**Background**
Film crews that follow skiers need a low camera vehicle that keeps up on groomed and broken snow. We want a radio-controlled electric camera car at about 1/5 scale, running on two steered skis in front and two driven tracks behind. It is a premium product for professional crews, at 50 cars a year. The maker is a small-series vehicle workshop. It has its own machining and assembly, and outside suppliers for casting, composites, moulding, printing, sheet work, welding, springs, gears, coating and electronics.

**Goals**
- Carry a 9.5 kg gimbal and camera (93 N), with the mounting face no more than 260 mm above the snow.
- Keep the running gear's shake from the camera, from walking pace upward.
- Reach 50 km/h on packed snow, climb 15° with payload, and turn round within 4 m.
- Give at least 40 mm of suspension travel at each corner, and 65 mm under the belly without payload.
- Let the packs be changed in 5 minutes with hand tools, the gimbal staying on.

**Constraints**
- Gimbals fasten with M5 screws on a 25 mm grid, or with one 3/8-16 tripod screw.
- Supply is 29.6 V from two of the crews' own packs: 14.8 V, 5,500 mAh, 155 x 48 x 44 mm, 590 g each.
- The front hubs must also take 1/5-scale wheels with a 24 mm hexagon, tightened with the usual 24 mm wrench.
- Mass is at most 16.5 kg with packs, without payload.
- Size is at most 1,000 x 600 x 300 mm without gimbal, skis straight.
- It must survive 4 g jolts with payload, and knocks against obstacles at walking pace.
- It works in wet snow and down to -20 °C.
- If the radio link is lost, it must stop by itself.

## Design

## What the snow and the camera ask

At the limits the car weighs 16.5 + 9.5 = 26 kg, or 255 N. A corner carries about 64 N, and at 4 g it carries 255 N. The payload alone then presses with 4 x 93.2 = 373 N in the middle of a 584 mm wheelbase.

Climbing 15° takes 255 x sin 15° = 66 N. With snow and track drag at 15 % of the weight, that makes about 104 N.

## Main choices

| Question | Chosen | Alternative | Why it loses |
|---|---|---|---|
| Backbone | folded hat section, 49 mm deep | flat 4.76 mm plate, 148 wide | 373 N at mid-span bends the plate about 17 mm; the hat has some 200 times its second moment before its windows are cut |
| Drive | one motor and a differential | a motor in each track | two controllers, and motor mass that the springs don't carry |
| Camera mount | wire rope | rubber mounts | rubber stiffens toward -20 °C |
| Track mount | rocks 15° each way on the axle | fixed to the hub carrier | a fixed track stands on one end over each bump |

## The packs set the tub

Two packs side by side are 96 mm wide. The tub is 97 mm inside, so they locate each other. They lie on 2 mm foam between the radio box and a foam pad on the cross wall. Foam blocks under the deck press them down. The tub's flanges carry the deck and the camera mount, so the payload goes straight into the tall walls.

## Floating the camera

Six stations each hold one ring of 4.76 mm stainless rope between two wedge blocks. The lower blocks stand outside the plate and the upper ones hang under its edge. Their 45° slopes load the rope partly in compression and partly in shear, so it yields both up and sideways.

At 1 m/s the 16.5 mm track pitch beats at 61 Hz. A mount that sags 2 mm under load resonates near 15.8/√2 = 11 Hz, well below that. The rope's real stiffness has to be measured.

The wings that carry the lower blocks are weakest across their windows, where 68 mm of 3.04 mm sheet is left. At 4 g they bend there with 9.9 N m, which gives about 95 MPa, half of the sheet's yield.

## Torque from motor to snow

The motor gives 960 rpm/V, so its torque is 0.00995 N m/A: 0.9 N m at 90 A and 2.0 N m at 200 A. The gears are 17:57 and then 17:51, together 10.06:1. The sprocket has 21 teeth and a pitch radius of 55.4 mm.

- Unloaded speed: 960 x 29.6 / 10.06 = 2,825 rpm, or 59 km/h.
- Lasting pull: 0.9 x 10.06 / 0.0554 = 163 N, against the 104 N needed.
- Peak: 20 N m, 10 N m to each side. The thinnest driven section is the 6.3 mm square of the output shaft: 10,060 / (0.208 x 6.3³) = 193 MPa.

An idler stands between layshaft and ring gear. Without it their centres would lie 42.5 mm apart, and the spur gear, with its 44 mm tip radius, would cut the drive shaft. Both of the idler's meshes push it the same way. Its nearer bearing takes up to 1.04 kN (2 x 672 N x 31/40), so it runs in 6900 bearings and not in the layshaft's narrower 6800.

## A track that stays on

Each track has 44 steel links that carry the pull, with a rubber band on either side for grip. The sprocket's two rims drive the bands' lugs, and the links' horns run between the rims. The lugs end 0.5 mm from the wheels' rims, which guide the track sideways. A turnbuckle pushes the front idler's arm to set the tension. A small spring strut holds the nose up and ends the rocking at 15°.

## Skis that steer lightly

The steering axis leans back about 33° and meets the snow 55 mm ahead of the hub. The ski leg leans forward to put the ski's pivot at 50 mm, so side force under the pivot acts only 5 mm behind the axis.

Turning both skis on the spot, with a friction of 0.2 and 64 N on each, takes 2 x 0.2 x 64 x 0.242/4 = 1.55 N m at the steering axes. That is about 1.35 N m at the crank. A sprung servo saver is set to 1.9 N m, an estimate still to be tested. It yields before the 3.4 N m servo stalls.

The hub keeps its bearings and its 24 mm hexagon for wheels. With a ski on, a bolted stay stops the leg from turning.

## Suspension

Double wishbones carry all four corners. The dampers stroke 36 mm, which lifts the hubs about 47 mm at the rear and 55 mm at the front. At 4 g the rear damper carries 255 x 123/90 = 350 N and the front one about 445 N. The overhang of track or ski adds up to about a tenth, and their own weight, which the dampers don't carry, takes about as much off. Wire anti-roll bars, 3 mm thick, link the two sides.

## Materials and processes at 50 cars

| Pieces | Material | Process, and what it asks |
|---|---|---|
| Tub | aluminium 5052-H32, 3.04 mm | laser, folded; 4 mm inner bends |
| Wings, deck, brace, top and side plates | 5052-H32 | laser; flat shapes |
| Gimbal plate, tray, motor plate | 6061-T6 | laser, then drilled and tapped; the motor plate's bearing seat bored |
| Rope blocks | 6061-T6 | sawn from an extrusion; one constant section |
| Arms, towers, bulkheads, knuckles, carriers, bumpers, skis | PA12 | sintered without tools; pin holes and bearing seats finished to size |
| Gearbox halves, track frames, ski legs | 6061-T6 | milled; corners to the cutter's radius |
| Gears and shafts | 42CrMo4 | turned; gear teeth hobbed and hardened, fits ground |
| Hinge pins, rods | stainless 303 | sawn and turned |
| Wheels, 1,000 a year | PA6-GF30 | injection moulded; draft from the parting |
| Bands | natural rubber | moulded |
| Links; edge plates, 8,800 a year | stainless 304 | laser and formed; stamped |

Motor, controller, servo, receiver, bearings, ball joints, bevel gears and rope are bought.

## Leads and stopping

The packs run in series through two plugs and a 100 A fuse to the 200 A controller above the gearbox. Three phase leads loop forward and down to the motor. The controller's 7.4 V feeds receiver and servo. When the link is lost, the receiver shuts the throttle and the controller brakes the motor. That doesn't hold the car on a 15° slope: 66 N pulls it down, drag takes only 38 N, and a braked motor gives hardly any torque at rest. For the people downhill, the drive must get a spring-applied brake before release, held open only while link and supply last.

## Assembly and service

The rear arms' front mount and the closed gearbox go on the tub first. Towers, motor, rear corners and tail follow, then steering and nose, electrics, camera mount, front arms, skis and tracks. For the packs, both power plugs are pulled, five deck screws come out, two of them with the motor's guard, and two are loosened. The deck draws off rearward and up, past the leads. The packs' own leads are drawn back through the cross wall, and the packs lift out behind the gimbal plate.

## Check against the brief

| Target | Verdict |
|---|---|
| 9.5 kg payload, 4 g | not shown yet: the nylon arms must be calculated for the 4 g damper loads before release, then tested |
| Mounting face 260 mm | met: 230 mm |
| M5 grid, 3/8-16 | met: M5 holes 25 mm apart, 3/8-16 in the middle |
| Shake | to be tested |
| 50 km/h | to be tested; 59 unloaded |
| 15° climb | torque met; a grip of about 0.6 to be tested |
| Turn in 4 m | about 3 m by geometry; to be tested on snow |
| Travel 40 mm | met: 47 rear, 55 front |
| Belly 65 mm | 74 mm with the dampers near full length; to be measured on set springs |
| Pack change | to be timed against 5 minutes with the gimbal on; its base must leave free the two grid holes through which a key reaches the front deck screws |
| 29.6 V, crews' packs | met: 2 x 14.8 V, and 96 mm of packs in 97 mm |
| Wheels on the front hubs | 24 mm hexagon met, but only 5.8 mm long; fit to be tested; 24 mm wrench met by a nut 23.8 mm across |
| 16.5 kg | to be weighed with brake and hood: 13.7 kg budgeted, about 14.8 kg expected without them, which leaves 1.7 kg for both |
| 1,000 x 600 x 300 mm | met: 888 x 534 x 257 |
| Knocks, wet snow, -20 °C | to be tested |
| Stop on lost link | missed on a 15° slope with the motor alone; to be tested with the spring-applied brake |
| Premium cost | not costed |

The weak spots are my own trades. The car runs about 8 % over its mass budget. At full bump the belly keeps less than 30 mm. The controller's fan is open to snow. Before release it must get a hood that keeps snow out and lets air through, and the controller's heat under it has to be tested at 90 A. The model still has neither this hood nor the spring-applied brake. Seven screws are many for cold hands.

design.py (build123d, millimetres) builds the pieces and their assembly, and ends with product, the parts list, where each made piece names the folder of its shop programs. Part 1 of 5:

FILE: design.py
"""Ski rover: a 1/5-scale electric camera car on two skis and two tracks. x runs rearward from the front hubs, y to the car's right."""

from collections import defaultdict, namedtuple
from contextlib import contextmanager
from functools import cache
from math import acos, asin, atan, atan2, cos, degrees, dist, hypot, pi, radians, sin, sqrt, tan

from build123d import *


X, Y, Z = Vector(1, 0, 0), Vector(0, 1, 0), Vector(0, 0, 1)
CUT = Mode.SUBTRACT
LEFT, RIGHT = -1, 1
SIDES = {LEFT: "left", RIGHT: "right"}


def polar(r, angle, centre=(0, 0)):
    return centre[0] + r * cos(radians(angle)), centre[1] + r * sin(radians(angle))


def bearing_of(a, b):
    """The direction from a to b in their plane, in degrees."""
    return degrees(atan2(b[1] - a[1], b[0] - a[0]))


def opposite(a, b, c):
    """The angle of a triangle that lies opposite its side c."""
    return degrees(acos((a * a + b * b - c * c) / (2 * a * b)))


# ---------------------------------------------------------------- standard sizes
PITCH = {2.5: 0.45, 3: 0.5, 4: 0.7, 5: 0.8, 6: 1, 8: 1.25}  # ISO 261, coarse
CLEAR = {2.5: 2.9, 3: 3.4, 4: 4.5, 5: 5.5, 6: 6.6}  # ISO 273, medium
KEY = {2.5: 1.5, 3: 2, 4: 2.5, 5: 3, 6: 4}  # sockets of button and countersunk heads
BEARINGS = {"695": (5, 13, 4), "6800": (10, 19, 5), "6803": (17, 26, 5), "6900": (10, 22, 6), "6901": (12, 24, 6)}
CLIPS = {5: (11, 0.7), 7: (14, 0.9), 8: (16, 1)}  # DIN 6799: groove, outside, thickness
SHEET, THIN_SHEET, THICK_SHEET = 3.04, 1.9, 4.76  # stock gauges for 3, 2 and 5 mm
CLINCH_HOLE, INSERT, TURNBUCKLE_L = 5.4, (5, 8), 40
LEAD_IN, SEAT_FIT = 0.4, dict(M7=-0.01, H7=0.01)  # a bearing is pressed into an M7 seat, and slides into an H7 one
SLIP = 0.03  # an oversize reamer, for a hub on a shaft that also carries bearings
GRIP = 0.03  # an undersize reamer, for a hardened dowel (m6) that is pressed in
END_PLAY = 0.3  # beside a printed hinge boss
EDGE_BREAK = 0.3  # milled on the cut edges of the tub and the wings, which are too long to tumble; it is left undrawn

# ---------------------------------------------------------------- layout
WHEELBASE = 584
FRONT_HUB_Z, REAR_HUB_Z = 85, 94
KICK = 18  # the nose and all that it carries point up by this
FRONT = Pos(0, 0, FRONT_HUB_Z) * Rot(0, KICK, 0)  # the front module's frame
LEVEL = FRONT.inverse()  # the car's frame, seen from the front module
REAR = Pos(WHEELBASE, 0, 0)  # the rear module's frame

# ---------------------------------------------------------------- tub and what stands on it
TUB_BOTTOM, TUB_INSIDE, TUB_TOP, TUB_EDGE = 78, 48.5, 127, 74
FLOOR = TUB_BOTTOM + SHEET
SHELF = TUB_TOP + SHEET  # top of the wings and the top plate
TUB_BEND = 4
WALL_FROM, FLANGE_FROM, WALL_TO = 92, 128, 420
NOSE_TOP, NOSE_TIP, NOSE_HALF = 8, -41, 21  # in the front module's frame
TAIL_HALF, TAIL_END = 23, 632
FLANGE_Y = 62.5  # a key reaches the screws under the gimbal plate through its grid
FLANGE_SCREWS = dict(top_plate=(138, 158), wing=(182, 225.5), deck=(275.5, 396))
TUB_WINDOWS, TUB_WINDOW_PITCH, TUB_WINDOW_Z = 8, 36, (92, 113)
DECK_Z, DECK_FROM, DECK_HALF, DECK_EAR = 155, 268, 60, 73
WALL_X = (424, 435)  # the cross wall
WALL_MID = sum(WALL_X) / 2
PLATE_Y = 70  # inner faces of the side plate and the motor plate
MOTOR_PLATE_T = 6.35
WALL_SCREW_Z, WALL_FOOT_Y, WALL_TOP_Y = (88, 148), (-45, 0, 45), (-50, 18, 50)
RAIL_SCREW_X = (464, 490)
PACK, PACK_X, PAD_T = (155, 48, 44), 261.3, 2  # 4S 5500 mAh
PACK_Y, PACK_BLOCK_H, END_PAD_T = PACK[1] / 2 + 0.2, 38, 11  # foam, pressed by 26 and 30 %
BOX_X, BOX_HALF, BOX_FLOOR, BOX_TOP, BOX_WALL = (142, 261), 45, 112, 146, 2.5
BOX_POSTS = [(x, s * (BOX_HALF - 5.5)) for x in (BOX_X[0] + 5.5, BOX_X[1] - 5.5) for s in SIDES]
BOX_LEGS = [(x, s * 36) for x, _ in BOX_POSTS[::2] for s in SIDES]
LID_T, LID_STEP = 2.5, 2
ROUND_PLUG, LONG_PLUG = (222, -20), (170, 8)
RECEIVER, RECEIVER_AT, GROMMET_AT = (46, 26, 15), (205, -22), (-22, BOX_TOP - 9)
FUSE, FUSE_AT, FUSE_PITCH = (54, 16, 18), (473, -46), 30  # an in-line holder for a bolt-down MIDI fuse

# ---------------------------------------------------------------- rope isolator
ISOLATOR_X, GIMBAL_TOP, GIMBAL_T, GIMBAL_HALF = 288, 230, THICK_SHEET, 101
GRID, GRID_COUNT, RING_R, TRIPOD = 25, 8, 43, (9.525, 1.5875)  # the tripod thread, 3/8-16 UNC
STATIONS = {45: 200, 90: 175, 135: 200, 225: 200, 270: 175, 315: 200}  # direction: radius of the lower block's outer face
STATION_STEP = 60  # from there in to the edge of the gimbal plate's lobe
BLOCK_W, BLOCK_BASE, BLOCK_H = 33, 30, 40.5
BLOCK_SCREW_U, BLOCK_SCREW_Y = -18, 11
ROPE_D, ROPE_GAP, ROPE_BOW, ROPE_STRANDS, ROPE_LAY = 4.76, 24, {1: (48, 46), -1: (39, 24)}, 6, 38
SLOPE_MID = (-14.4, BLOCK_H - 14.4)
CLAMP_T, CLAMP_GAP = 6.35, 0.6
CLAMP_GRIP = 10  # block under the clamp screw's head

# ---------------------------------------------------------------- dampers, links and pins
DAMPER_L, STROKE, DROOP = 186, 36, 3
EYE_D, EYE_W, BUSH_JOURNAL, BUSH_SPACER = 8, 8, 8.4, 7.8
SPRING_TOP, SPRING_BOTTOM, SPRING_D = -42, dict(front=-143, rear=-158), 26
SPRING_WIRE, BUMP_STOP_D = dict(front=2.2, rear=2.5), 14
BODY_TOP, BODY_BOTTOM, GLAND_END = -17, -95, -98
BORE_END, SEAL_TOP, GLAND_TOP = -78, -80, -88.4  # the oil's room and the rod's seals
ROD_SHOULDER, WASHER_T, PISTON_T, SEAT_PILOT = BORE_END + DROOP, 0.8, 5.2, 4
PISTON_Z = ROD_SHOULDER + WASHER_T
LINK_BALL, LINK_HALF, LINK_L, LINK_THREAD = 10, 6, 26, 11  # M5 ball link
JOINT_BALL, JOINT_HALF, JOINT_NECK, JOINT_L, JOINT_BOSS = 14, 8.5, 13, 29, 16  # M8 rod end
JOINT_DEPTH = JOINT_L - JOINT_NECK + 1.5  # of its pilot hole
PIN_D, PIN_HOLE, PIN_SNUG, BOSS_D, PIN_END = 6.35, 6.5, 6.4, 13.5, 2.5  # the printed holes are drilled to size: a pin slides into its mount, and the arm runs on it
PIN_SPAN, PIN_GROOVE = dict(long=100, upper=70, outer=40), 0.8
BAR_D, BAR_BEND, BAR_LINK_L, BAR_LINK_T, BAR_RISER = 3, 5, 22, 8, 11
BAR_BALL, BAR_BALL_HALF, BAR_EYE_R, BAR_EYE_T = 7.8, 3.4, 5.8, 3.2  # a bar's tip tilts and slides in a ball, which is snapped into the link's thin eye
BUSH_D, BUSH_L, BUSH_HOLE = 5.95, 8.4, 6.1  # in the skis' shoes and under the anti-roll links; the struts' eyes run on the same size
BAR_CLAMP_Y, BAR_CLAMP_DROP, BAR_CLAMP_T = 22, 6, 3

# ---------------------------------------------------------------- front suspension, in the front module's frame: (y, z) unless named for x
F_LOWER_PIN, F_UPPER_PIN = (30, 17), (30, 70)
F_LOWER_BALL, F_UPPER_BALL, F_UPPER_BALL_X = (155, -4), (141, 61), 18
F_LOWER_X, F_UPPER_X = -48, -21  # front ends of the pins' spans
F_LOWER_BOSS, F_UPPER_LUGS = (-31, 42), ((-11.7, -3), (31, 40))
F_LOWER_L, F_LOWER_ANGLE = dist(F_LOWER_PIN, F_LOWER_BALL), bearing_of(F_LOWER_PIN, F_LOWER_BALL)
F_UPPER_L, F_UPPER_ANGLE = dist(F_UPPER_PIN, F_UPPER_BALL), bearing_of(F_UPPER_PIN, F_UPPER_BALL)
F_DAMPER_X, F_DAMPER_LEAN, F_EYE = 14, 30, (104, -19)  # the eye: along and above the lower arm
F_BAR_STATION, F_BAR_FACE, F_BAR_LINK_X = 36, -32, 0
BULKHEAD_SCREWS = [(x, s * 12) for x in (-24, 16) for s in SIDES]
BUMPER_SCREW = (13, 64)
F_SHELF_SCREW, F_FOOT_SCREW = (83, 9), (126, 33)  # in the car's frame: x, y
BARREL_Y, KNUCKLE_SCREW_Y = (169, 187), (149, 182)
STEER_BALL = (60, 143, 18)
HUB_HEX, LEG_Y, LEG_T, LEG_FLOOR, NUT_T = 24, 212, 8, 2.5, 8  # the nut clamps the floor of the leg's hexagon socket
SKI_PIN = (-50, 23)  # x, z in the car's frame
LEG_L, LEG_LEAN = dist((0, FRONT_HUB_Z), SKI_PIN), degrees(atan2(-SKI_PIN[0], FRONT_HUB_Z - SKI_PIN[1]))
LEG_R, FORK_W, FORK_SLOT, FORK_R = 18, 18, 8.4, 8.5
STAY_DROP, STAY_Y, STAY_T, STAY_H, FORK_TOP = 17.5, 181, 8, 9, 22 - LEG_L
STAY_BACK = STAY_T - LEG_R  # the floor of the leg's notch, and the face of the knuckle's lug
SKI_Y = LEG_Y - FORK_W / 2
SKI_TIP, SKI_RISE_FROM, SKI_TAIL, SKI_W, SKI_T, SKI_RISE, KEEL, SKI_RIM = -117, -45, 125, 66, 4, 22, 1.5, 2  # x from the pin
SKI_PITCH, SHOE_SCREW_X, SHOE_HALF = 25, 16, 32

# ---------------------------------------------------------------- steering, in the car's frame
POST_X, POST_Y, POST_D, CRANK_BORE = 107, 25, 7, 7.2
CRANK_Z, CRANK_FRONT, CRANK_REAR, SAVER_ARM = (88, 97), 43, 27, 29
SAVER_RIDGE, SAVER_SLOPE, SAVER_D, SAVER_TOP, SAVER_NUT = 101, 35, 24, 105, 119  # the saver holds 1.9 N m, and gives way before the servo stalls
SAVER_FOOT, SAVER_SEAT, SAVER_HEAD = 95, 124.5, 126.5  # where the flanks of the arm's V end; the two faces of the nut's flange
SAVER_COIL, SAVER_PILOT = (22, 2.5), 16  # coils: outside, wire; the pilots that centre them
SERVO, SERVO_X, SERVO_Y, SERVO_Z, SERVO_SHAFT_X, SERVO_EAR = (40, 20, 38.5), 168, 21, 101.2, 178, 4.75  # a standard-size servo, with holes 49.5 x 10
SERVO_EAR_T = 2.5
HORN, HORN_Z = SERVO_Y - POST_Y + SAVER_ARM, (CRANK_Z[1] - 6, CRANK_Z[1])
SERVO_SCREWS = [(x, SERVO_Y + s * 5) for x in (SERVO_X - SERVO_EAR, SERVO_X + SERVO[0] + SERVO_EAR) for s in SIDES]
SERVO_SWING = 45
LINK_Z = CRANK_Z[1] + LINK_HALF

# ---------------------------------------------------------------- drive, in the rear module's frame: (x, z)
SPUR_M, PINION_Z, SPUR_Z = 1.5, 17, 57
BOX_M, INPUT_Z, IDLER_Z, RING_Z = 1.25, 17, 25, 51
BEVEL_M, SUN_Z, PLANET_Z, PLANETS = 1.25, 20, 10, 4
BACKLASH = 0.12
RATIO = SPUR_Z / PINION_Z * RING_Z / INPUT_Z
DIFF, LAY = (0, 118), (-70, 135)
MOTOR = polar(SPUR_M * (PINION_Z + SPUR_Z) / 2, 205, LAY)
IDLER_REACH = BOX_M * (IDLER_Z + RING_Z) / 2
IDLER = polar(IDLER_REACH, bearing_of(DIFF, LAY) + opposite(IDLER_REACH, dist(DIFF, LAY), BOX_M * (IDLER_Z + INPUT_Z) / 2), DIFF)
GEAR_Y, SPUR_Y = (6, 16), (81, 93)
CASE_ROOM, CASE_WALL, CASE_HALF, CASE_TOP, SEAT_Y = 16.8, 20.5, 25, 163, 17  # the gearbox
CASE_BOLTS, CASE_SCREWS, CASE_DOWELS = ((-14, 156), (14, 156)), ((-29, 89), (29, 89), (-80, 115)), ((30, 150), (-69, 113))
CASE_FEET, TRAY_SCREWS = [(x, s * 11) for x in (-21.5, 21.5) for s in SIDES], [(x, s * 11) for x in (-36, 0) for s in SIDES]
CASE_SPACER = (-50, 150)
DIFF_D, DIFF_BORE, DIFF_FLOOR, DIFF_BOLT_R, DIFF_JOINT, PLANET_BACK = 44, 32, 10.2, 19, 7.5, 15.2
OUTPUT_D, OUTPUT_SQUARE, OUTPUT_PIN_Y, OUTPUT_END = 8, 6.3, 8.6, 44
CVD_INNER, CVD_OUTER, CVD_BALL, CVD_CUP = 58, 150, 16, 22
CVD_BARREL, CVD_PIN = 10, 4
CVD_L = dist((CVD_INNER, DIFF[1]), (CVD_OUTER, REAR_HUB_Z))
MOTOR_D, MOTOR_L, MOTOR_PCD, MOTOR_SHAFT_D, MOTOR_SHAFT_Y = 56, 105, 30, 8, 101  # a 56 mm motor with four M4 on 30 mm
MOTOR_SCREWS = [polar(MOTOR_PCD / 2, 70 + 90 * k, MOTOR) for k in range(4)]
COVER_Y, COVER_R, COVER_NOSE_R, COVER_WALL, COVER_FLANGE = 112, 49.5, 23.5, 3, 5
COVER_SCREWS = ((-130, 145), (-40, 183), (-142, 90))
ESC_X, ESC_HALF, ESC_LUG_X, ESC_LUG_T = (-74, -4), 29, (-79, 1), 3.5
TRAY_TOP = CASE_TOP + THICK_SHEET
SWITCH_AT = (-64, -50)
PLUG_X, PLUG_AT = (468, 484), (-52, 160)  # in the car's frame

# ---------------------------------------------------------------- rear suspension, in the rear module's frame: (y, z) unless named for x
R_LOWER_PIN, R_OUTER_PIN, R_UPPER_PIN, R_BALL = (33, 82), (156, 65), (38, 141), (152, 140)
R_LOWER_X, R_UPPER_X = -52, -36
MOUNT_X, BULKHEAD_X, R_UPPER_LUG = (R_LOWER_X, -42.5), (38, R_LOWER_X + PIN_SPAN["long"]), 10
R_LOWER_L, R_LOWER_ANGLE = dist(R_LOWER_PIN, R_OUTER_PIN), bearing_of(R_LOWER_PIN, R_OUTER_PIN)
R_UPPER_L, R_UPPER_ANGLE = dist(R_UPPER_PIN, R_BALL), bearing_of(R_UPPER_PIN, R_BALL)
R_DAMPER_X, R_DAMPER_LEAN, R_EYE = 32, 20.5, (101, 2)
R_BAR_STATION, R_BAR_LINK_X = 46, 14
TOWER_RAIL_Y, BRACE_SCREW = 34, (57, 221)
BRACE_X = R_DAMPER_X - BUSH_JOURNAL / 2 - BUSH_SPACER - SHEET
TAIL_SCREW_Y, HOOP_TOP, HOOP_FOOT, HOOP_PAD = 13, (29.5, 154.5), (20, 90), 5
CARRIER_Y, CARRIER_HALF = (163, 183), 11

# ---------------------------------------------------------------- track unit: (x, z) from the sprocket's axis
TRACK_Y, TRACK_PITCH, TRACK_LINKS, SPROCKET_TEETH = 221, 16.5, 44, 21
SPROCKET_R = TRACK_PITCH / 2 / sin(pi / SPROCKET_TEETH)
WHEEL_R, BAND_IN, BAND_T, CLEAT_H, LUG_H = 19, 3.5, 2.5, 8, 4.5
SAG_AT = 78  # the top run hangs lowest this far ahead of the sprocket
WHEEL_Z = WHEEL_R + BAND_IN + CLEAT_H - REAR_HUB_Z
FRONT_IDLER, REAR_IDLER = (-167, -12), (100, -41)
ROAD_WHEELS = [(-97 + 65 * k, WHEEL_Z) for k in range(3)]
FRAME_IN, FRAME_OUT, FRAME_STEP, WHEEL_OUT, AXLE_END = 14, 21, 2.5, 34, 41.5
BAND_Y, STUDS = (7.6, 42), 4
WHEEL_GAP, LUG_PLAY, LUG_LEAD = 1.5, 0.5, 1.2  # from a wheel's rim to the frame and to the lugs; the slope of a lug's end
LUG_W = FRAME_OUT + WHEEL_GAP - LUG_PLAY - BAND_Y[0]
TRACK_PIN_D, TRACK_HOLE, BAND_HOLE, EDGE_T, LINK_T, SHINGLE = 3, 3.2, 2.9, 0.76, 0.91, 0.25
TRACK_GRIP = BAND_Y[1] + 2 * EDGE_T + SHINGLE + 0.2  # half the length between a pin's heads
ARM_PIVOT, ARM_EYE, TENSION_POST, REAR_POST = (-95, -45), (-136, -9), (-68, -21), (69, -23)
CAP_D, CAP_SCREW_R = 38, 15.7
SPROCKET_INNER, DRIVE_PIN_D = 27, 4
STRUT_TOP, STRUT_Y, STRUT_SPRING, STRUT_COIL, ROCK = (17, 18), 184, (15, 52), (16, 1.5), 15
STRUT_SHORT, STRUT_L, STRUT_LONG = (dist(STRUT_TOP, polar(hypot(*REAR_POST), bearing_of((0, 0), REAR_POST) - rock)) for rock in (-ROCK, 0, ROCK))


def on_arm(pin, angle, station):
    """Where a point that is given along and above an arm lies in (y, z)."""
    return polar(hypot(*station), angle + bearing_of((0, 0), station), pin)


def swing(pin, eye, top):
    """How far a lower arm swings each way until its damper has used its stroke."""
    a, b = dist(pin, eye), dist(pin, top)
    return [round(opposite(a, b, DAMPER_L) - opposite(a, b, DAMPER_L - stroke), 2) for stroke in (-DROOP, STROKE)]


F_DAMPER_EYE, R_DAMPER_EYE = on_arm(F_LOWER_PIN, F_LOWER_ANGLE, F_EYE), on_arm(R_LOWER_PIN, R_LOWER_ANGLE, R_EYE)
F_DAMPER_TOP, R_DAMPER_TOP = polar(DAMPER_L, 90 + F_DAMPER_LEAN, F_DAMPER_EYE), polar(DAMPER_L, 90 + R_DAMPER_LEAN, R_DAMPER_EYE)
F_BAR_TIP = on_arm(F_LOWER_PIN, F_LOWER_ANGLE, (F_BAR_STATION, BAR_RISER + BAR_LINK_L))
R_BAR_TIP = on_arm(R_LOWER_PIN, R_LOWER_ANGLE, (R_BAR_STATION, BAR_RISER + BAR_LINK_L))


# ================================================================ outlines and features
def spot(point, along=Z, across=None):
    """The place whose z axis runs from point along a direction."""
    return Location(Plane(Vector(point), x_dir=across, z_dir=along))


def at(place, *point):
    return (place * Pos(*point)).position


def way(place, direction):
    return at(place, *direction) - place.position


def tangents(discs):
    """For a band that runs anticlockwise round discs (u, v, r): the direction of its outward normal on each straight. r < 0: the band passes on the other side."""
    return [bearing_of(a, b) - degrees(acos((a[2] - b[2]) / dist(a[:2], b[:2]))) for a, b in zip(discs, discs[1:] + discs[:1])]


def wrap(*discs):
    """The face inside that band: straights and tangent arcs."""
    discs, edges = list(discs), []
    normals = tangents(discs)
    for k, (u, v, r) in enumerate(discs):
        before, after, beyond = normals[k - 1], normals[k], discs[(k + 1) % len(discs)]
        turn = (after - before) % 360 if r > 0 else -((before - after) % 360)
        if r and 1e-6 < abs(turn) < 359.999:
            edges.append(Edge.make_three_point_arc(*(polar(r, before + f * turn, (u, v)) for f in (0, 0.5, 1))))
        edges.append(Edge.make_line(polar(r, after, (u, v)), polar(beyond[2], after, beyond)))
    return Face(Wire(edges))


def outline(points, r=0):
    """A polygon whose corners are rounded by r, or by their own third number."""
    ends = []
    for a, p, b in zip(points[-1:] + points[:-1], points, points[1:] + points[:1]):
        radius, corner = p[2] if len(p) > 2 else r, Vector(*p[:2])
        back, on = (Vector(*a[:2]) - corner).normalized(), (Vector(*b[:2]) - corner).normalized()
        half = radians(back.get_angle(on)) / 2
        crown = corner + (back + on).normalized() * (radius / sin(half) - radius) if radius else None
        ends.append((corner + back * (radius / tan(half)), crown, corner + on * (radius / tan(half))))
    edges = []
    for (start, crown, end), following in zip(ends, ends[1:] + ends[:1]):
        if crown is not None:
            edges.append(Edge.make_three_point_arc(start, crown, end))
        if (following[0] - end).length > 1e-6:
            edges.append(Edge.make_line(end, following[0]))
    return Face(Wire(edges))


def both_sides(points, axis=1):
    """Half an outline and its mirror image, with that coordinate turned round."""
    return points + [tuple(-c if k == axis else c for k, c in enumerate(p)) for p in points[::-1] if p[axis]]


def disc(u, v, d):
    return Face(Wire.make_circle(d / 2, Plane((u, v, 0))))


def slot(a, b, w):
    return wrap((*a, w / 2), (*b, w / 2))


def rect(u0, u1, v0, v1, r=0):
    return outline([(u0, v0), (u1, v0), (u1, v1), (u0, v1)], r)


def hexagon(across, centre=(0, 0), turn=0, r=0):
    return outline([polar(across / sqrt(3), turn + 60 * k, centre) for k in range(6)], r)


def slab(axis, shapes, start, end, mode=Mode.ADD, frame=Location()):
    """Extrudes outlines along x (drawn in y, z), y (drawn in x, z) or z (drawn in x, y)."""
    along, across, normal = dict(x=(X, Y, X), y=(Y, X, -Y), z=(Z, X, Z))[axis]
    with BuildSketch(Plane(at(frame, *(along * min(start, end))), x_dir=way(frame, across), z_dir=way(frame, normal))) as sketch:
        add(shapes)
    extrude(sketch.sketch, amount=abs(end - start), dir=way(frame, along), mode=mode)


def rod(a, b, d, mode=Mode.ADD):
    a, b = Vector(a), Vector(b)
    add(Solid.make_cylinder(d / 2, (b - a).length, Plane(a, z_dir=b - a)), mode=mode)


def tube(points, d, bend=12):
    """A round member along a line with bent corners."""
    with BuildLine(mode=Mode.PRIVATE) as path:
        FilletPolyline(*points, radius=bend)
    add(Solid.sweep(Face(Wire.make_circle(d / 2, Plane(path.wire() @ 0, z_dir=path.wire() % 0))), path.wire()))


def knob(point, d):
    add(Pos(Vector(point)) * Rot(20, 35, 0) * Solid.make_sphere(d / 2))


def revolved(profile):
    """The solid of a closed profile of (diameter, z); a third number is the radius of the arc that leads to that point, negative if it runs clockwise."""
    edges = []
    for a, b in zip(profile[-1:] + profile[:-1], profile):
        p, q = (a[0] / 2, a[1]), (b[0] / 2, b[1])
        if len(b) > 2:
            rise = abs(b[2]) - sqrt(max(b[2] ** 2 - dist(p, q) ** 2 / 4, 0))
            crown = polar(rise, bearing_of(p, q) - (90 if b[2] > 0 else -90), ((p[0] + q[0]) / 2, (p[1] + q[1]) / 2))
            edges.append(Edge.make_three_point_arc(*((r, 0, z) for r, z in (p, crown, q))))
        elif dist(p, q) > 1e-9:
            edges.append(Edge.make_line((p[0], 0, p[1]), (q[0], 0, q[1])))
    return Solid.revolve(Face(Wire(edges)), 360, Axis.Z)


Turned = namedtuple("Turned", "outside inside", defaults=[()])  # both run from the lowest z to the highest


def steps(z, *stages, edge=LEAD_IN, bore=False):
    """The profile of stages (diameter, up to z), starting at z, with a chamfer on each edge that stands out."""
    points, out = [], -1 if bore else 1
    sizes = [None, *(d for d, _ in stages), None]
    for k, (d, end) in enumerate(stages):
        low, high = (edge if other is None or out * (d - other) > 2 * edge else 0 for other in (sizes[k], sizes[k + 2]))
        low, high = (c if d and end - z > 2.5 * edge else 0 for c in (low, high))
        points += [(d - 2 * out * low, z)] * bool(low) + [(d, z + low), (d, end - high)] + [(d - 2 * out * high, end)] * bool(high)
        z = end
    return points


def bores(z, *stages, edge=0.3):
    return steps(z, *stages, edge=edge, bore=True)


def lathe(piece, place=Location(), mode=Mode.ADD):
    inside = list(piece.inside) or [(0, piece.outside[0][1]), (0, piece.outside[-1][1])]
    add(place * revolved(list(piece.outside) + inside[::-1]), mode=mode)


def hollow(points, along, profile):
    """Cuts a round hole, given as (diameter, depth), at each point."""
    cutter = revolved([(0, profile[0][1]), *profile, (0, profile[-1][1])])
    add([spot(p, along) * cutter for p in points], mode=CUT)


def drilled(points, along, d, depth):
    hollow(points, along, [(d, 0), (d, depth)])


def tapped(points, along, size, depth):
    """A blind thread, with the tap drill's run-out and point under it."""
    core, end = size - PITCH[size], depth + 2.5 * PITCH[size]
    hollow(points, along, [(size, 0), (size, depth), (core, depth), (core, end), (0, end + 0.3 * core)])


def piloted(points, along, size, depth):
    """The pilot hole for a screw that forms its own thread in nylon."""
    hollow(points, along, [(size + 0.2, 0), (0.8 * size, 0.6), (0.8 * size, depth)])


def joint_pilot(point):
    """For a rod end's M8 x 1.25 shank, which forms its thread in the arm."""
    hollow([point], -Y, [(8.2, 0), (7, 0.6), (7, JOINT_DEPTH)])


def sunk(points, along, size, depth):
    """A clearance hole with the countersink for ISO 10642."""
    hollow(points, along, [(2.24 * size, 0), (CLEAR[size], (2.24 * size - CLEAR[size]) / 2), (CLEAR[size], depth)])


def seat(points, along, d, depth, fit="M7"):
    """A fitted bore with its lead-in."""
    hollow(points, along, [(d + 2 * LEAD_IN, 0), (d + SEAT_FIT[fit], LEAD_IN), (d + SEAT_FIT[fit], depth)])


def pin_hole(y, z, x0, x1, d=PIN_HOLE):
    hollow([(x0, y, z)], X, [(d + 1, 0), (d, 0.5), (d, x1 - x0 - 0.5), (d + 1, x1 - x0)])


def handed(side):
    """Pieces are drawn for the right side; the left one is the mirror image."""
    if side == LEFT:
        mirror(about=Plane.XZ, mode=Mode.REPLACE)


def half_tooth(module, teeth, r, backlash=BACKLASH):
    """Half the angle that a 20 degree involute tooth takes up at radius r."""
    pitch = module * teeth / 2
    involute = lambda a: tan(a) - a
    return degrees((pi * module / 2 - backlash) / (2 * pitch) + involute(radians(20)) - involute(acos(min(pitch * cos(radians(20)) / r, 1))))


def gear_outline(module, teeth):
    pitch, edges = module * teeth / 2, []
    root, tip = pitch - 1.25 * module, pitch + module
    foot = max(root, pitch * cos(radians(20)))
    for k in range(teeth):
        mid = 360 * k / teeth
        on = lambda r, s, shift=0: polar(r, mid + shift + s * half_tooth(module, teeth, r))
        edges += [Edge.make_line(on(root, -1), on(foot, -1))] if foot > root else []
        edges += [Edge.make_three_point_arc(on(foot, -1), on(pitch, -1), on(tip, -1)), Edge.make_three_point_arc(on(tip, -1), polar(tip, mid), on(tip, 1)),
                  Edge.make_three_point_arc(on(tip, 1), on(pitch, 1), on(foot, 1))]
        edges += [Edge.make_line(on(foot, 1), on(root, 1))] if foot > root else []
        edges.append(Edge.make_three_point_arc(on(root, 1), polar(root, mid + 180 / teeth), on(root, -1, 360 / teeth)))
    return Face(Wire(edges))


def tip_d(module, teeth):
    return module * (teeth + 2)


def hobbed(module, teeth, z0, z1):
    """Cuts the gaps between the teeth of a blank."""
    slab("z", disc(0, 0, tip_d(module, teeth) + 2) - gear_outline(module, teeth), z0, z1, CUT)


# ================================================================ standard parts
def shank(size, length):
    return [(0, -length), (0.76 * size, -length), (size, 0.12 * size - length), (size, 0)]


@cache
def make_cap_screw(size, length):
    head, key = {3: (5.5, 2.5), 4: (7, 3), 5: (8.5, 4)}[size]
    with BuildPart() as part:
        lathe(Turned(shank(size, length) + [(head, 0), (head, 0.9 * size), (head - 0.17 * size, size)]))
        slab("z", hexagon(key), 0.45 * size, size, CUT)
    return part.part


@cache
def make_button_screw(size, length):
    head, high = {2.5: 4.7, 3: 5.7, 4: 7.6, 5: 9.5, 6: 10.5}[size], 0.55 * size
    with BuildPart() as part:
        lathe(Turned(shank(size, length) + [(head, 0), (head, 0.15 * high), (1.25 * KEY[size], high, 0.62 * head)]))
        slab("z", hexagon(KEY[size]), 0.4 * high, high, CUT)
    return part.part


@cache
def make_flat_screw(size, length):
    with BuildPart() as part:
        lathe(Turned(shank(size, length)[:-1] + [(size, -0.62 * size), (2.24 * size, 0)]))
        slab("z", hexagon(KEY[size]), -0.44 * size, 0, CUT)
    return part.part


@cache
def make_set_screw(size, length):
    with BuildPart() as part:
        lathe(Turned(shank(size, length)))
        slab("z", hexagon(size / 2), -size / 2, 0, CUT)
    return part.part


@cache
def make_lock_nut(size):
    across, high, whole = {4: (7, 3.2, 5), 5: (8, 4.7, 6.2)}[size]
    with BuildPart() as part:
        lathe(Turned([(across, 0), (1.16 * across, 0.1 * size), (1.16 * across, high - 0.1 * size), (across, high), (0.94 * across, high), (0.8 * across, whole)]))
        slab("z", hexagon(across), 0, whole, Mode.INTERSECT)
        drilled([(0, 0, 0)], Z, size, whole)
    return part.part


@cache
def make_thin_nut(size):
    across, high = 1.6 * size, size / 2
    with BuildPart() as part:
        lathe(Turned([(across, 0), (1.16 * across, 0.1 * size), (1.16 * across, high - 0.1 * size), (across, high)], [(size, 0), (size, high)]))
        slab("z", hexagon(across), 0, high, Mode.INTERSECT)
    return part.part


@cache
def make_clinch_nut():
    with BuildPart() as part:
        lathe(Turned([(CLINCH_HOLE, -0.9), (CLINCH_HOLE, 0), (7.9, 0), (7.9, 2)], [(4, -0.9), (4, 2)]))
    return part.part


@cache
def make_insert():
    """A knurled brass insert, which is melted into its hole."""
    with BuildPart() as part:
        lathe(Turned([(INSERT[0], -INSERT[1]), (INSERT[0], 0)], [(4, -INSERT[1]), (4, 0)]))
    return part.part


@cache
def make_ring(outside, bore, length):
    """A washer, or a coil spring at its fitted length."""
    with BuildPart() as part:
        Cylinder(outside / 2, length, align=(Align.CENTER, Align.CENTER, Align.MIN))
        drilled([(0, 0, 0)], Z, bore, length)
    return part.part


@cache
def make_dowel(d, length):
    with BuildPart() as part:
        lathe(Turned(steps(0, (d, length), edge=0.1 * d)))
    return part.part


@cache
def make_clip(groove):
    outside, thick = CLIPS[groove]
    with BuildPart() as part:
        slab("z", disc(0, 0, outside), 0, thick)
        slab("z", [disc(0, 0, groove), outline([(0, -0.42 * groove), (outside / 2, -0.42 * groove), (outside / 2, 0.42 * groove), (0, 0.42 * groove)])], 0, thick, CUT)
    return part.part


@cache
def make_o_ring(bore, cord):
    with BuildPart() as part:
        Torus((bore + cord) / 2, cord / 2)
    return part.part


@cache
def make_bearing(size, ring):
    bore, outside, width = BEARINGS[size]
    race = bore + 0.32 * (outside - bore)
    inner, outer = Turned([(race, 0), (race, width)], bores(0, (bore, width))), [(outside - 0.6, 0), (outside, 0.3), (outside, width - 0.3), (outside - 0.6, width)]
    land = bore + 0.7 * (outside - bore)
    sealed = Turned(outer, [(land, 0), (land, 0.3), (race + 0.1, 0.3), (race + 0.1, width - 0.3), (land, width - 0.3), (land, width)])
    with BuildPart() as part:
        lathe(dict(inner=inner, outer=sealed, whole=Turned(outer, inner.inside))[ring])
    return part.part


def ball_profile(ball, half, bore, neck):
    rise = sqrt(ball ** 2 - neck ** 2) / 2
    return Turned([(neck + 1, -half), (neck, -rise), (neck, rise, ball / 2), (neck + 1, half)], [(bore, -half), (bore, half)])


def eye_profile(ball, outside, thick):
    mouth = sqrt((ball + 0.06) ** 2 - thick ** 2)
    return [(mouth, -thick / 2, -(ball + 0.06) / 2), (outside - 2, -thick / 2), (outside - 2, thick / 2, 0.9 * thick), (mouth, thick / 2)]


@cache
def make_link_ball():
    with BuildPart() as part:
        lathe(ball_profile(LINK_BALL, LINK_HALF, 4, 5.2))
    return part.part


@cache
def make_link_eye():
    """The housing of an M5 ball link; its shank runs along x."""
    with BuildPart() as part:
        lathe(Turned([(4.6, 5.8), (9, 12), (9, LINK_L - 0.5), (8, LINK_L)]), spot((0, 0, 0), X, Y))
        add(revolved(eye_profile(LINK_BALL, 14.4, 5)))
        drilled([(LINK_L, 0, 0)], -X, 5, LINK_THREAD + 2)
    return part.part


@cache
def make_joint_ball():
    with BuildPart() as part:
        lathe(ball_profile(JOINT_BALL, JOINT_HALF, 5, 6.8))
    return part.part


@cache
def make_joint_eye():
    """The housing of an M8 male rod end; its shank runs along x."""
    with BuildPart() as part:
        lathe(Turned([(6.5, 8), (11, JOINT_NECK - 1.5), (11, JOINT_NECK), (8, JOINT_NECK), (8, JOINT_L - 0.8), (6.4, JOINT_L)]), spot((0, 0, 0), X, Y))
        add(revolved(eye_profile(JOINT_BALL, 21, 7)))
    return part.part


@cache
def make_turnbuckle():
    with BuildPart() as part:
        lathe(Turned(steps(-TURNBUCKLE_L / 2, (5, TURNBUCKLE_L / 2))))
        slab("z", hexagon(7), -3, 3)
    return part.part


# ================================================================ tub, decks and radio box
def kick_x():
    """Where the nose's top face meets the floor's."""
    return (FRONT_HUB_Z - FLOOR) / tan(radians(KICK)) + NOSE_TOP / sin(radians(KICK))


def tub_plan():
    """The floor's half outline ahead of the walls, and behind them."""
    inner = TUB_INSIDE - TUB_BEND
    tail = [(WALL_TO, inner - 1), (WALL_X[0], inner - 1), (WALL_X[0], PLATE_Y, 2), (RAIL_SCREW_X[1] + 10, PLATE_Y, 8), (WHEELBASE + MOUNT_X[0] - 6, TAIL_HALF, 6), (TAIL_END, TAIL_HALF, 3)]
    head = [(62, NOSE_HALF, 4), (80, inner - 1, 4), (WALL_FROM, inner - 1)]
    return head, tail


def tub_windows():
    low, high = TUB_WINDOW_Z
    middles = [FLANGE_FROM + 20 + k * TUB_WINDOW_PITCH for k in range(TUB_WINDOWS)]
    return [[(x - 27, (low, high)[k % 2]), (x + 27, (low, high)[k % 2]), (x, (high + 1, low - 1)[k % 2])] for k, x in enumerate(middles)]


def tub_wall():
    """The side wall's edge, from the floor's bend up to the flange's, front end."""
    return [(WALL_FROM, FLOOR + TUB_BEND), (WALL_FROM, FLOOR + 16), (FLANGE_FROM - 8, TUB_TOP - SHEET - TUB_BEND), (FLANGE_FROM, TUB_TOP - SHEET - TUB_BEND)]


def fuse_screws():
    return [(FUSE_AT[0] + s * FUSE_PITCH / 2, FUSE_AT[1]) for s in SIDES]


def floor_screws():
    return (fuse_screws() + [(POST_X, s * POST_Y) for s in SIDES] + BOX_LEGS + [(WALL_MID, y) for y in WALL_FOOT_Y] + [(WHEELBASE + x, y) for x, y in CASE_FEET]
            + [(WHEELBASE + sum(span) / 2, s * TAIL_SCREW_Y) for span in (MOUNT_X, BULKHEAD_X) for s in SIDES])


def flange_holes():
    ahead = [*FLANGE_SCREWS["top_plate"], *FLANGE_SCREWS["wing"], *FLANGE_SCREWS["deck"], *(2 * ISOLATOR_X - x for x in FLANGE_SCREWS["wing"][1:])]
    return [(x, s * FLANGE_Y) for x in ahead for s in SIDES]


@cache
def make_tub():
    head, tail = tub_plan()
    outer, wall = TUB_BEND + SHEET, TUB_INSIDE + SHEET
    tip, kick = at(FRONT, NOSE_TIP, 0, NOSE_TOP), kick_x()
    under = at(FRONT, NOSE_TIP, 0, NOSE_TOP - SHEET)
    hat = [(TUB_EDGE, TUB_TOP), (TUB_INSIDE, TUB_TOP, outer), (TUB_INSIDE, FLOOR, TUB_BEND)], [(wall, TUB_BOTTOM, outer), (wall, TUB_TOP - SHEET, TUB_BEND), (TUB_EDGE, TUB_TOP - SHEET)]
    with BuildPart() as part:
        slab("x", outline(both_sides(hat[0], 0) + both_sides(hat[1][::-1], 0)[::-1]), WALL_FROM, WALL_TO)
        slab("y", [outline([*tub_wall()[1:], (FLANGE_FROM, TUB_TOP + 1), (WALL_FROM, TUB_TOP + 1)]), *(outline(w, 2) for w in tub_windows())], -TUB_EDGE, TUB_EDGE, CUT)
        slab("z", [outline(both_sides([(50, NOSE_HALF), *head])), outline(both_sides(tail))], TUB_BOTTOM, FLOOR)
        slab("y", outline([(50, FLOOR), (kick, FLOOR, TUB_BEND), (tip.X, tip.Z), (under.X, under.Z), (kick - SHEET * tan(radians(KICK / 2)), TUB_BOTTOM, outer), (50, TUB_BOTTOM)]), -NOSE_HALF, NOSE_HALF)
        sunk([(x, y, TUB_BOTTOM) for x, y in floor_screws()], Z, 4, SHEET)
        sunk([at(FRONT, x, y, NOSE_TOP - SHEET) for x, y in BULKHEAD_SCREWS], way(FRONT, Z), 4, SHEET)
        drilled([(x, y, TUB_TOP) for x, y in flange_holes()], -Z, CLINCH_HOLE, SHEET)
    return part.part


@cache
def make_top_plate():
    """Ties the front bulkhead to the tub's flanges, and carries the steering posts' heads."""
    near, far = FLANGE_SCREWS["top_plate"]
    edge = [(77, 17, 3), (90, 19, 6), (100, 38, 8), (122, 44, 10), (near - 5, TUB_EDGE, 6), (far + 7, TUB_EDGE, 3), (far + 7, 56, 3), (near + 2, 52, 8), (near - 6, 20, 10)]
    holes = [F_SHELF_SCREW, (POST_X, POST_Y), (near, FLANGE_Y), (far, FLANGE_Y)]
    with BuildPart() as part:
        slab("z", outline(both_sides(edge)), 0, SHEET)
        drilled([(x, s * y, 0) for x, y in holes for s in SIDES], Z, CLEAR[4], SHEET)
        drilled([(F_FOOT_SCREW[0], s * F_FOOT_SCREW[1], 0) for s in SIDES], Z, CLINCH_HOLE, SHEET)
    return part.part


@cache
def make_deck():
    """Holds the packs down. It draws off rearward, and the packs lift out behind the gimbal plate."""
    with BuildPart() as part:
        front, rear = FLANGE_SCREWS["deck"]
        edge = [(DECK_FROM, DECK_EAR, 3), (front + 10, DECK_EAR, 5), (front + 20, DECK_HALF, 5), (rear - 20, DECK_HALF, 5), (rear - 10, DECK_EAR, 5), (rear + 10, DECK_EAR, 5), (rear + 20, DECK_HALF, 5), (WALL_X[1], DECK_HALF, 2)]
        slab("z", outline(both_sides(edge)), 0, SHEET)
        slab("z", [slot((x, s * 8), (x + 34, s * 49), 7) for x in range(DECK_FROM + 14, WALL_TO - 40, 16) for s in SIDES], 0, SHEET, CUT)
        slab("z", [slot((DECK_FROM - 5, s * FLANGE_Y), (front, s * FLANGE_Y), CLEAR[4]) for s in SIDES], 0, SHEET, CUT)  # the front screws are only loosened
        drilled([(rear, s * FLANGE_Y, 0) for s in SIDES] + [(WALL_MID, y, 0) for y in WALL_TOP_Y], Z, CLEAR[4], SHEET)
    return part.part


def sleeve(outside, bore, length):
    return Turned(steps(0, (outside, length), edge=0.3), [(bore, 0), (bore, length)])


def turned(piece):
    with BuildPart() as part:
        lathe(piece)
    return part.part


DECK_SPACER = sleeve(9.525, CLEAR[4], DECK_Z - SHELF)


@cache
def make_deck_spacer():
    return turned(DECK_SPACER)


@cache
def make_cross_wall():
    """Joins the side plate and the motor plate to the tub; the leads pass through its windows."""
    with BuildPart() as part:
        slab("x", rect(-PLATE_Y, PLATE_Y, FLOOR, DECK_Z, 2), *WALL_X)
        slab("x", [rect(-60, -8, 100, 141, 6), rect(0, 58, 100, 141, 6)], *WALL_X, CUT)
        slab("z", rect(WALL_X[0] + 2, RAIL_SCREW_X[1] + 8, -PLATE_Y, 14 - PLATE_Y, 2), FLOOR, FLOOR + 13)
        piloted([(WALL_MID, y, FLOOR) for y in WALL_FOOT_Y], Z, 4, 13)
        hollow([(WALL_MID, y, DECK_Z) for y in WALL_TOP_Y], -Z, [(INSERT[0], 0), (INSERT[0], INSERT[1] + 2)])
        for s in SIDES:
            piloted([(WALL_MID, s * PLATE_Y, z) for z in WALL_SCREW_Z], -s * Y, 4, 13)
        piloted([(x, -PLATE_Y, WALL_SCREW_Z[0]) for x in RAIL_SCREW_X], Y, 4, 12)
    return part.part


@cache
def make_pack():
    with BuildPart() as part:
        slab("x", rect(-PACK[1] / 2, PACK[1] / 2, 0, PACK[2], 4), 0, PACK[0])
    return part.part


@cache
def make_pack_pad():
    with BuildPart() as part:
        slab("z", rect(5, PACK[0] - 5, -40, 40, 6), 0, PAD_T)
    return part.part


@cache
def make_pack_block():
    with BuildPart() as part:
        slab("z", rect(-15, 15, -15, 15, 4), 0, PACK_BLOCK_H)
    return part.part


@cache
def make_end_pad():
    with BuildPart() as part:
        slab("z", rect(-40, 40, -7, 7, 2), 0, END_PAD_T)
    return part.part


@cache
def make_power_plug(half):
    """The two halves of a keyed two-pole plug; they meet at z = 0."""
    key = lambda grow: outline(both_sides([(-4 - grow, 6 + grow), (-1, 9.5 + grow), (4 + grow, 9.5 + grow)]), 1)
    with BuildPart() as part:
        slab("z", key(1.2), 0, 22 * half)
        slab("z", key(0), 0, -11, Mode.ADD if half > 0 else CUT)
    return part.part


@cache
def make_radio_box():
    x0, x1 = BOX_X
    with BuildPart() as part:
        slab("z", rect(x0, x1, -BOX_HALF, BOX_HALF, 6), BOX_FLOOR, BOX_TOP)
        slab("z", rect(x0 + BOX_WALL, x1 - BOX_WALL, BOX_WALL - BOX_HALF, BOX_HALF - BOX_WALL, 3.5), BOX_FLOOR + 3, BOX_TOP, CUT)
        slab("z", [disc(x, y, 10) for x, y in BOX_POSTS], BOX_FLOOR + 1, BOX_TOP)
        slab("z", [disc(x, y, 10) for x, y in BOX_LEGS], FLOOR, BOX_FLOOR + 1)
        slab("z", [rect(x - 4.4, x + 4.4, SERVO_Y - 10, SERVO_Y + 10, 1) for x, _ in SERVO_SCREWS[::2]], BOX_FLOOR + 1, BOX_FLOOR + 12)
        slab("z", rect(SERVO_X - 0.3, SERVO_X + SERVO[0] + 0.3, SERVO_Y - SERVO[1] / 2 - 0.3, SERVO_Y + SERVO[1] / 2 + 0.3, 1), BOX_FLOOR, BOX_FLOOR + 13, CUT)
        piloted([(x, y, BOX_FLOOR) for x, y in SERVO_SCREWS], Z, 4, 10.5)
        piloted([(x, y, FLOOR) for x, y in BOX_LEGS], Z, 4, 13)
        piloted([(x, y, BOX_TOP) for x, y in BOX_POSTS], -Z, 3, 10)
        drilled([(x1, *GROMMET_AT)], -X, 8, BOX_WALL)  # for the controller's lead
    return part.part


def plug_outlines(grow):
    return [hexagon(27 + grow, ROUND_PLUG, 0, 3), slot((LONG_PLUG[0], LONG_PLUG[1] - 12), (LONG_PLUG[0], LONG_PLUG[1] + 12), 17 + grow)]


@cache
def make_radio_lid():
    x0, x1 = BOX_X
    with BuildPart() as part:
        slab("z", rect(x0, x1, -BOX_HALF, BOX_HALF, 6), 0, LID_T)
        slab("z", [rect(x0 + 11, x0 + 44, -32, 33, 5), rect(x0 + 52, x1 - 10, -40, 33, 5)], LID_T, LID_T + LID_STEP)
        slab("z", plug_outlines(-6), 0, LID_T + LID_STEP, CUT)
        drilled([(x, y, 0) for x, y in BOX_POSTS], Z, CLEAR[3], LID_T)
    return part.part


@cache
def make_plug(which):
    """The rubber stoppers in the lid's service holes, one of them over the receiver's bind button and sockets."""
    with BuildPart() as part:
        slab("z", plug_outlines(0)[which], 0, 3)
        slab("z", plug_outlines(-5.7)[which], -3.5, 0)
    return part.part


@cache
def make_grommet():
    with BuildPart() as part:
        lathe(Turned([(7.5, -BOX_WALL - 2), (9.4, -BOX_WALL - 0.5), (9.4, -BOX_WALL), (8, -BOX_WALL), (8, 0), (11, 0), (11, 1.5)], [(2.5, -BOX_WALL - 2), (2.5, 1.5)]))
    return part.part


@cache
def make_fuse():
    """The holder with its lid; two M4 go into its foot."""
    length, width, high = FUSE
    with BuildPart() as part:
        slab("z", rect(-length / 2, length / 2, -width / 2, width / 2, 3), 0, high / 2)
        slab("z", rect(1 - length / 2, length / 2 - 1, 0.5 - width / 2, width / 2 - 0.5, 3), high / 2, high)
        drilled([(s * FUSE_PITCH / 2, 0, 0) for s in SIDES], Z, 4, 7)
    return part.part


@cache
def make_receiver():
    with BuildPart() as part:
        slab("z", rect(-RECEIVER[0] / 2, RECEIVER[0] / 2, -RECEIVER[1] / 2, RECEIVER[1] / 2, 2), 0, RECEIVER[2])
        slab("z", rect(RECEIVER[0] / 2 - 11, RECEIVER[0] / 2 - 2, -9, 9), RECEIVER[2] - 4, RECEIVER[2], CUT)  # servo sockets
    return part.part


# ================================================================ rope isolator
def station(angle, upper=False):
    """A rope block's place: x outward for the lower ones; the upper ones hang upside down, with their tall face inward."""
    if upper:
        return Pos(ISOLATOR_X, 0, GIMBAL_TOP - GIMBAL_T) * Rot(0, 0, angle) * Pos(STATIONS[angle] - STATION_STEP - BLOCK_BASE, 0, 0) * Rot(0, 180, 0)
    return Pos(ISOLATOR_X, 0, SHELF) * Rot(0, 0, angle) * Pos(STATIONS[angle], 0, 0)


SLOPE = Pos(SLOPE_MID[0], 0, SLOPE_MID[1]) * Rot(0, -45, 0)  # on a block's slope: z out of it, x up along it


def block_screws(place):
    return [at(place, BLOCK_SCREW_U, s * BLOCK_SCREW_Y, 0) for s in SIDES]

def lobe(angle, r):
    """A point on either edge of the lobe that carries a block, from the isolator's middle."""
    return [polar(BLOCK_W / 2, angle + turn, polar(r, angle)) for turn in (-90, 90)]


def wing_screws():
    return [FLANGE_SCREWS["wing"][0], FLANGE_SCREWS["wing"][1], 2 * ISOLATOR_X - FLANGE_SCREWS["wing"][1]]


@cache
def make_wing():
    """One of the two plates that carry the lower rope blocks; the left one is turned over."""
    corner, middle = lobe(45, STATIONS[45]), lobe(90, STATIONS[90])
    edge = [(118, 56, 3), (120, 97, 14), (*corner[0], 1), (*corner[1], 1), (80, 103, 30), (40, 106, 22), (BLOCK_W / 2, 134, 14), (*middle[0], 1)]
    windows = [wrap((-6, 95, 9), (6, 95, 9), (0, 116, 7))] + [slot((s * 30, 88), (s * 58, 87), 20) for s in SIDES] + [slot((s * 84, 85), (s * 99, 92), 13) for s in SIDES]
    with BuildPart() as part:
        slab("z", outline(both_sides(edge, 0)), 0, SHEET)
        slab("z", windows, 0, SHEET, CUT)
        drilled([(x - ISOLATOR_X, FLANGE_Y, 0) for x in (*wing_screws(), *FLANGE_SCREWS["deck"])], Z, CLEAR[4], SHEET)
        drilled([(p.X - ISOLATOR_X, p.Y, 0) for a in (45, 90, 135) for p in block_screws(station(a))], Z, CLEAR[4], SHEET)
    return part.part


BLOCK_SECTION = [(-BLOCK_BASE, 0), (0, 0), (0, BLOCK_H - 0.8), (-0.8, BLOCK_H - 0.8), (-BLOCK_BASE, BLOCK_H - BLOCK_BASE)]


@cache
def make_rope_block(upper):
    """The rope lies across the slope of a lower block, and up the slope of an upper one."""
    grooves = SLOPE * Rot(0, 0, 90 * upper)
    with BuildPart() as part:
        slab("y", outline(BLOCK_SECTION), -BLOCK_W / 2, BLOCK_W / 2)
        drilled([at(grooves, s * ROPE_GAP / 2, -BLOCK_W, CLAMP_GAP / 2) for s in SIDES], way(grooves, Y), ROPE_D, 2 * BLOCK_W)
        hollow([SLOPE.position], way(SLOPE, -Z), [(CLEAR[5], 0), (CLEAR[5], CLAMP_GRIP), (9.525, CLAMP_GRIP), (9.525, 32)])
        tapped(block_screws(Location()), Z, 4, 8.5)
    return part.part


@cache
def make_rope_clamp():
    half = BLOCK_W / 2
    with BuildPart() as part:
        slab("z", rect(-half, half, -half, half, 2), 0, CLAMP_T)
        drilled([(s * ROPE_GAP / 2, -half, -CLAMP_GAP / 2) for s in SIDES], Y, ROPE_D, BLOCK_W)
        drilled([(0, 0, 0)], Z, 5, CLAMP_T)
    return part.part


def rope_plane(angle, upper=False):
    return station(angle, upper) * SLOPE * Pos(0, 0, CLAMP_GAP / 2)


def laid_rope(path, sections=48):
    """Six strands that twist along a path."""
    half, across, wires = 180 / ROPE_STRANDS, (path % 0).cross(Z), []
    for k in range(sections + 1):
        along = path % (k / sections)
        across = (across - along * along.dot(across)).normalized()
        plane, twist = Plane(path @ (k / sections), x_dir=across, z_dir=along), 360 * k / sections * path.length / ROPE_LAY
        on = lambda r, a: plane.from_local_coords(polar(r * ROPE_D / 2, a + twist))
        wires.append(Wire([Edge.make_three_point_arc(on(0.7, a - half), on(0.99, a), on(0.7, a + half)) for a in range(0, 360, 360 // ROPE_STRANDS)]))
    return Solid.make_loft(wires)


@cache
def make_rope_ring():
    """A ring of 7 x 19 wire rope, whose ends meet in the lower clamp. It runs twice through each clamp, and bows out four times between them."""
    top, low, high = (rope_plane(90).inverse() * rope_plane(90, True)).position, BLOCK_W / 2 + 0.5, BLOCK_W / 2 + 4.5
    with BuildPart() as part:
        for s in SIDES:
            rod((s * ROPE_GAP / 2, -low, 0), (s * ROPE_GAP / 2, low, 0), ROPE_D)
            rod(top + (-high, s * ROPE_GAP / 2, 0), top + (high, s * ROPE_GAP / 2, 0), ROPE_D)
        for k in SIDES:
            for s in SIDES:
                a, b = Vector(k * ROPE_GAP / 2, s * low, 0), top + (k * high, s * ROPE_GAP / 2, 0)
                add(laid_rope(Edge.make_bezier(a, a + Y * s * ROPE_BOW[k][0], b + X * k * ROPE_BOW[k][1], b)))
    return part.part


def gimbal_holes():
    """M5 on the grid, M4 in the pattern round the 3/8-16 UNC tripod thread in the middle."""
    middle = (GRID_COUNT - 1) / 2
    grid = [(i - middle, j - middle) for i in range(GRID_COUNT) for j in range(GRID_COUNT)]
    left_out = lambda i, j: abs(i) == abs(j) == middle or (abs(j) == middle and abs(i) < 1) or abs(i) == abs(j) == 0.5
    large = [(i * GRID, j * GRID) for i, j in grid if not left_out(i, j)] + [polar(RING_R, 90 * k) for k in range(4)]
    return large, [(s * u, t * v) for u, v in ((26, 26), (17.5, 9.5)) for s in SIDES for t in SIDES]


@cache
def make_gimbal_plate():
    corner, middle = lobe(45, STATIONS[45] - STATION_STEP), lobe(90, STATIONS[90] - STATION_STEP)
    quarter = [(GIMBAL_HALF, 75, 4), (*corner[0], 1), (*corner[1], 1), (75, GIMBAL_HALF, 4), (29, GIMBAL_HALF, 4), (*middle[0], 2)]
    large, small = gimbal_holes()
    with BuildPart() as part:
        slab("z", outline(both_sides(both_sides(quarter, 0))), -GIMBAL_T, 0)
        for d, points in ((5, large), (4, small), (TRIPOD[0], [(0, 0)])):
            drilled([(x, y, 0) for x, y in points], -Z, d, GIMBAL_T)
        sunk([(p.X - ISOLATOR_X, p.Y, 0) for a in STATIONS for p in block_screws(station(a, True))], -Z, 4, GIMBAL_T)
    return part.part


# ================================================================ dampers, hinge pins and anti-roll bars
DAMPER_BODY = Turned([(17.8, BODY_BOTTOM), (18.6, BODY_BOTTOM + LEAD_IN), (18.6, -52), (20, -51.3), (20, BODY_TOP - 0.7), (18.6, BODY_TOP)],
                     [(12, BODY_BOTTOM), (12, GLAND_TOP), (11, GLAND_TOP), (11, SEAL_TOP), (5.1, SEAL_TOP), (5.1, BORE_END), (15.5, BORE_END), (15.5, BORE_END + 0.5), (16, BORE_END + 0.5), (16, BODY_TOP - 0.3), (16.6, BODY_TOP)])
CAP_SEAT, CAP_LUG, GLAND_NOSE = BODY_TOP + 1, -11.5, 1.2
CAP_AIR = (14, CAP_SEAT + 2.5)  # with the bladder it holds 1400 mm3 of air, of which the rod takes 770
DAMPER_CAP = Turned([(23, -27), (24, -26.5), (24, CAP_LUG - 1), (22, CAP_LUG), (14, CAP_LUG), (14, 4), (9, 6.5)], [(20, -27), (20, CAP_SEAT - 2), (20.4, CAP_SEAT - 2), (20.4, CAP_SEAT), (CAP_AIR[0], CAP_SEAT), CAP_AIR, (0, CAP_AIR[1]), (0, 6.5)])
GLAND = Turned([(16.2, GLAND_END), (17, GLAND_END + LEAD_IN), (17, BODY_BOTTOM), (10.5, BODY_BOTTOM), (10.5, BODY_BOTTOM + 1.6), (12, BODY_BOTTOM + 1.6), (12, GLAND_TOP - GLAND_NOSE - 0.6), (10.8, GLAND_TOP - GLAND_NOSE), (10.8, GLAND_TOP)], [(5.1, GLAND_END), (5.1, GLAND_TOP)])
ROD_END = LINK_L - LINK_THREAD - DAMPER_L
DAMPER_ROD = Turned(steps(ROD_END, (5, ROD_SHOULDER), (4, PISTON_Z + PISTON_T + 6.5), edge=0.25))
PISTON = Turned(steps(PISTON_Z, (15.9, PISTON_Z + PISTON_T), edge=0.8), [(4.1, PISTON_Z), (4.1, PISTON_Z + PISTON_T)])
PISTON_PORTS = [polar(5.6, 120 * k) for k in range(3)]  # the way of the silicone oil, 400 cSt
COLLAR = Turned(steps(SPRING_TOP, (28, SPRING_TOP + 7), edge=0.8), [(20, SPRING_TOP), (20, SPRING_TOP + 7)])
SEAT_FLOOR = LINK_L - DAMPER_L
EYE_BUSH = Turned(steps(-BUSH_JOURNAL / 2, (EYE_D - 0.06, BUSH_JOURNAL / 2), (11, BUSH_JOURNAL / 2 + BUSH_SPACER), edge=0.3), [(5.1, -BUSH_JOURNAL / 2), (5.1, BUSH_JOURNAL / 2 + BUSH_SPACER)])


@cache
def make_damper_body():
    return turned(DAMPER_BODY)


@cache
def make_damper_cap():
    with BuildPart() as part:
        lathe(DAMPER_CAP)
        slab("z", disc(0, 0, 30) - hexagon(22), -27, CAP_LUG, CUT)
        slab("z", [rect(s * EYE_W / 2, s * 12, -12, 12) for s in SIDES], CAP_LUG, 7, CUT)
        drilled([(-EYE_W, 0, 0)], X, EYE_D, 2 * EYE_W)
    return part.part


@cache
def make_gland():
    return turned(GLAND)


@cache
def make_damper_rod():
    return turned(DAMPER_ROD)


@cache
def make_piston():
    with BuildPart() as part:
        lathe(PISTON)
        drilled([(*p, PISTON_Z) for p in PISTON_PORTS], Z, 1.5, PISTON_T)
    return part.part


@cache
def make_bladder():
    with BuildPart() as part:
        lathe(Turned([(0, -9), (13, -9), (15.4, -1.2), (18.4, -1.2), (18.4, 0), (13.6, 0), (11.6, -8.2), (0, -8.2)], [(0, -8.6)]), Pos(0, 0, CAP_SEAT))
    return part.part


@cache
def make_collar():
    return turned(COLLAR)


def spring_seat(end):
    """Sits on the ball link's shank."""
    z, foot = SPRING_BOTTOM[end], SEAT_FLOOR - 4
    return Turned([(11.5, foot), (13, z - 2.5), (26, z - 1.8), (27, z - 1.2), (27, z), (20.6, z), (20.6, z + SEAT_PILOT - 0.5), (19.6, z + SEAT_PILOT)], [(9.2, foot), (9.2, SEAT_FLOOR), (5.2, SEAT_FLOOR), (5.2, z + SEAT_PILOT)])


@cache
def make_spring_seat(end):
    return turned(spring_seat(end))


def bump_stop_length(end):
    return GLAND_END - STROKE - SPRING_BOTTOM[end] - SEAT_PILOT


@cache
def make_eye_bush():
    return turned(EYE_BUSH)


def hinge_pin(span):
    """The grooves take DIN 6799 clips of size 5."""
    end = [(PIN_D - 2 * LEAD_IN, -PIN_END), (PIN_D, LEAD_IN - PIN_END), (PIN_D, -PIN_GROOVE), (5, -PIN_GROOVE), (5, 0), (PIN_D, 0)]
    return Turned(end + [(d, span - z) for d, z in end[::-1]])


@cache
def make_hinge_pin(kind):
    return turned(hinge_pin(PIN_SPAN[kind]))
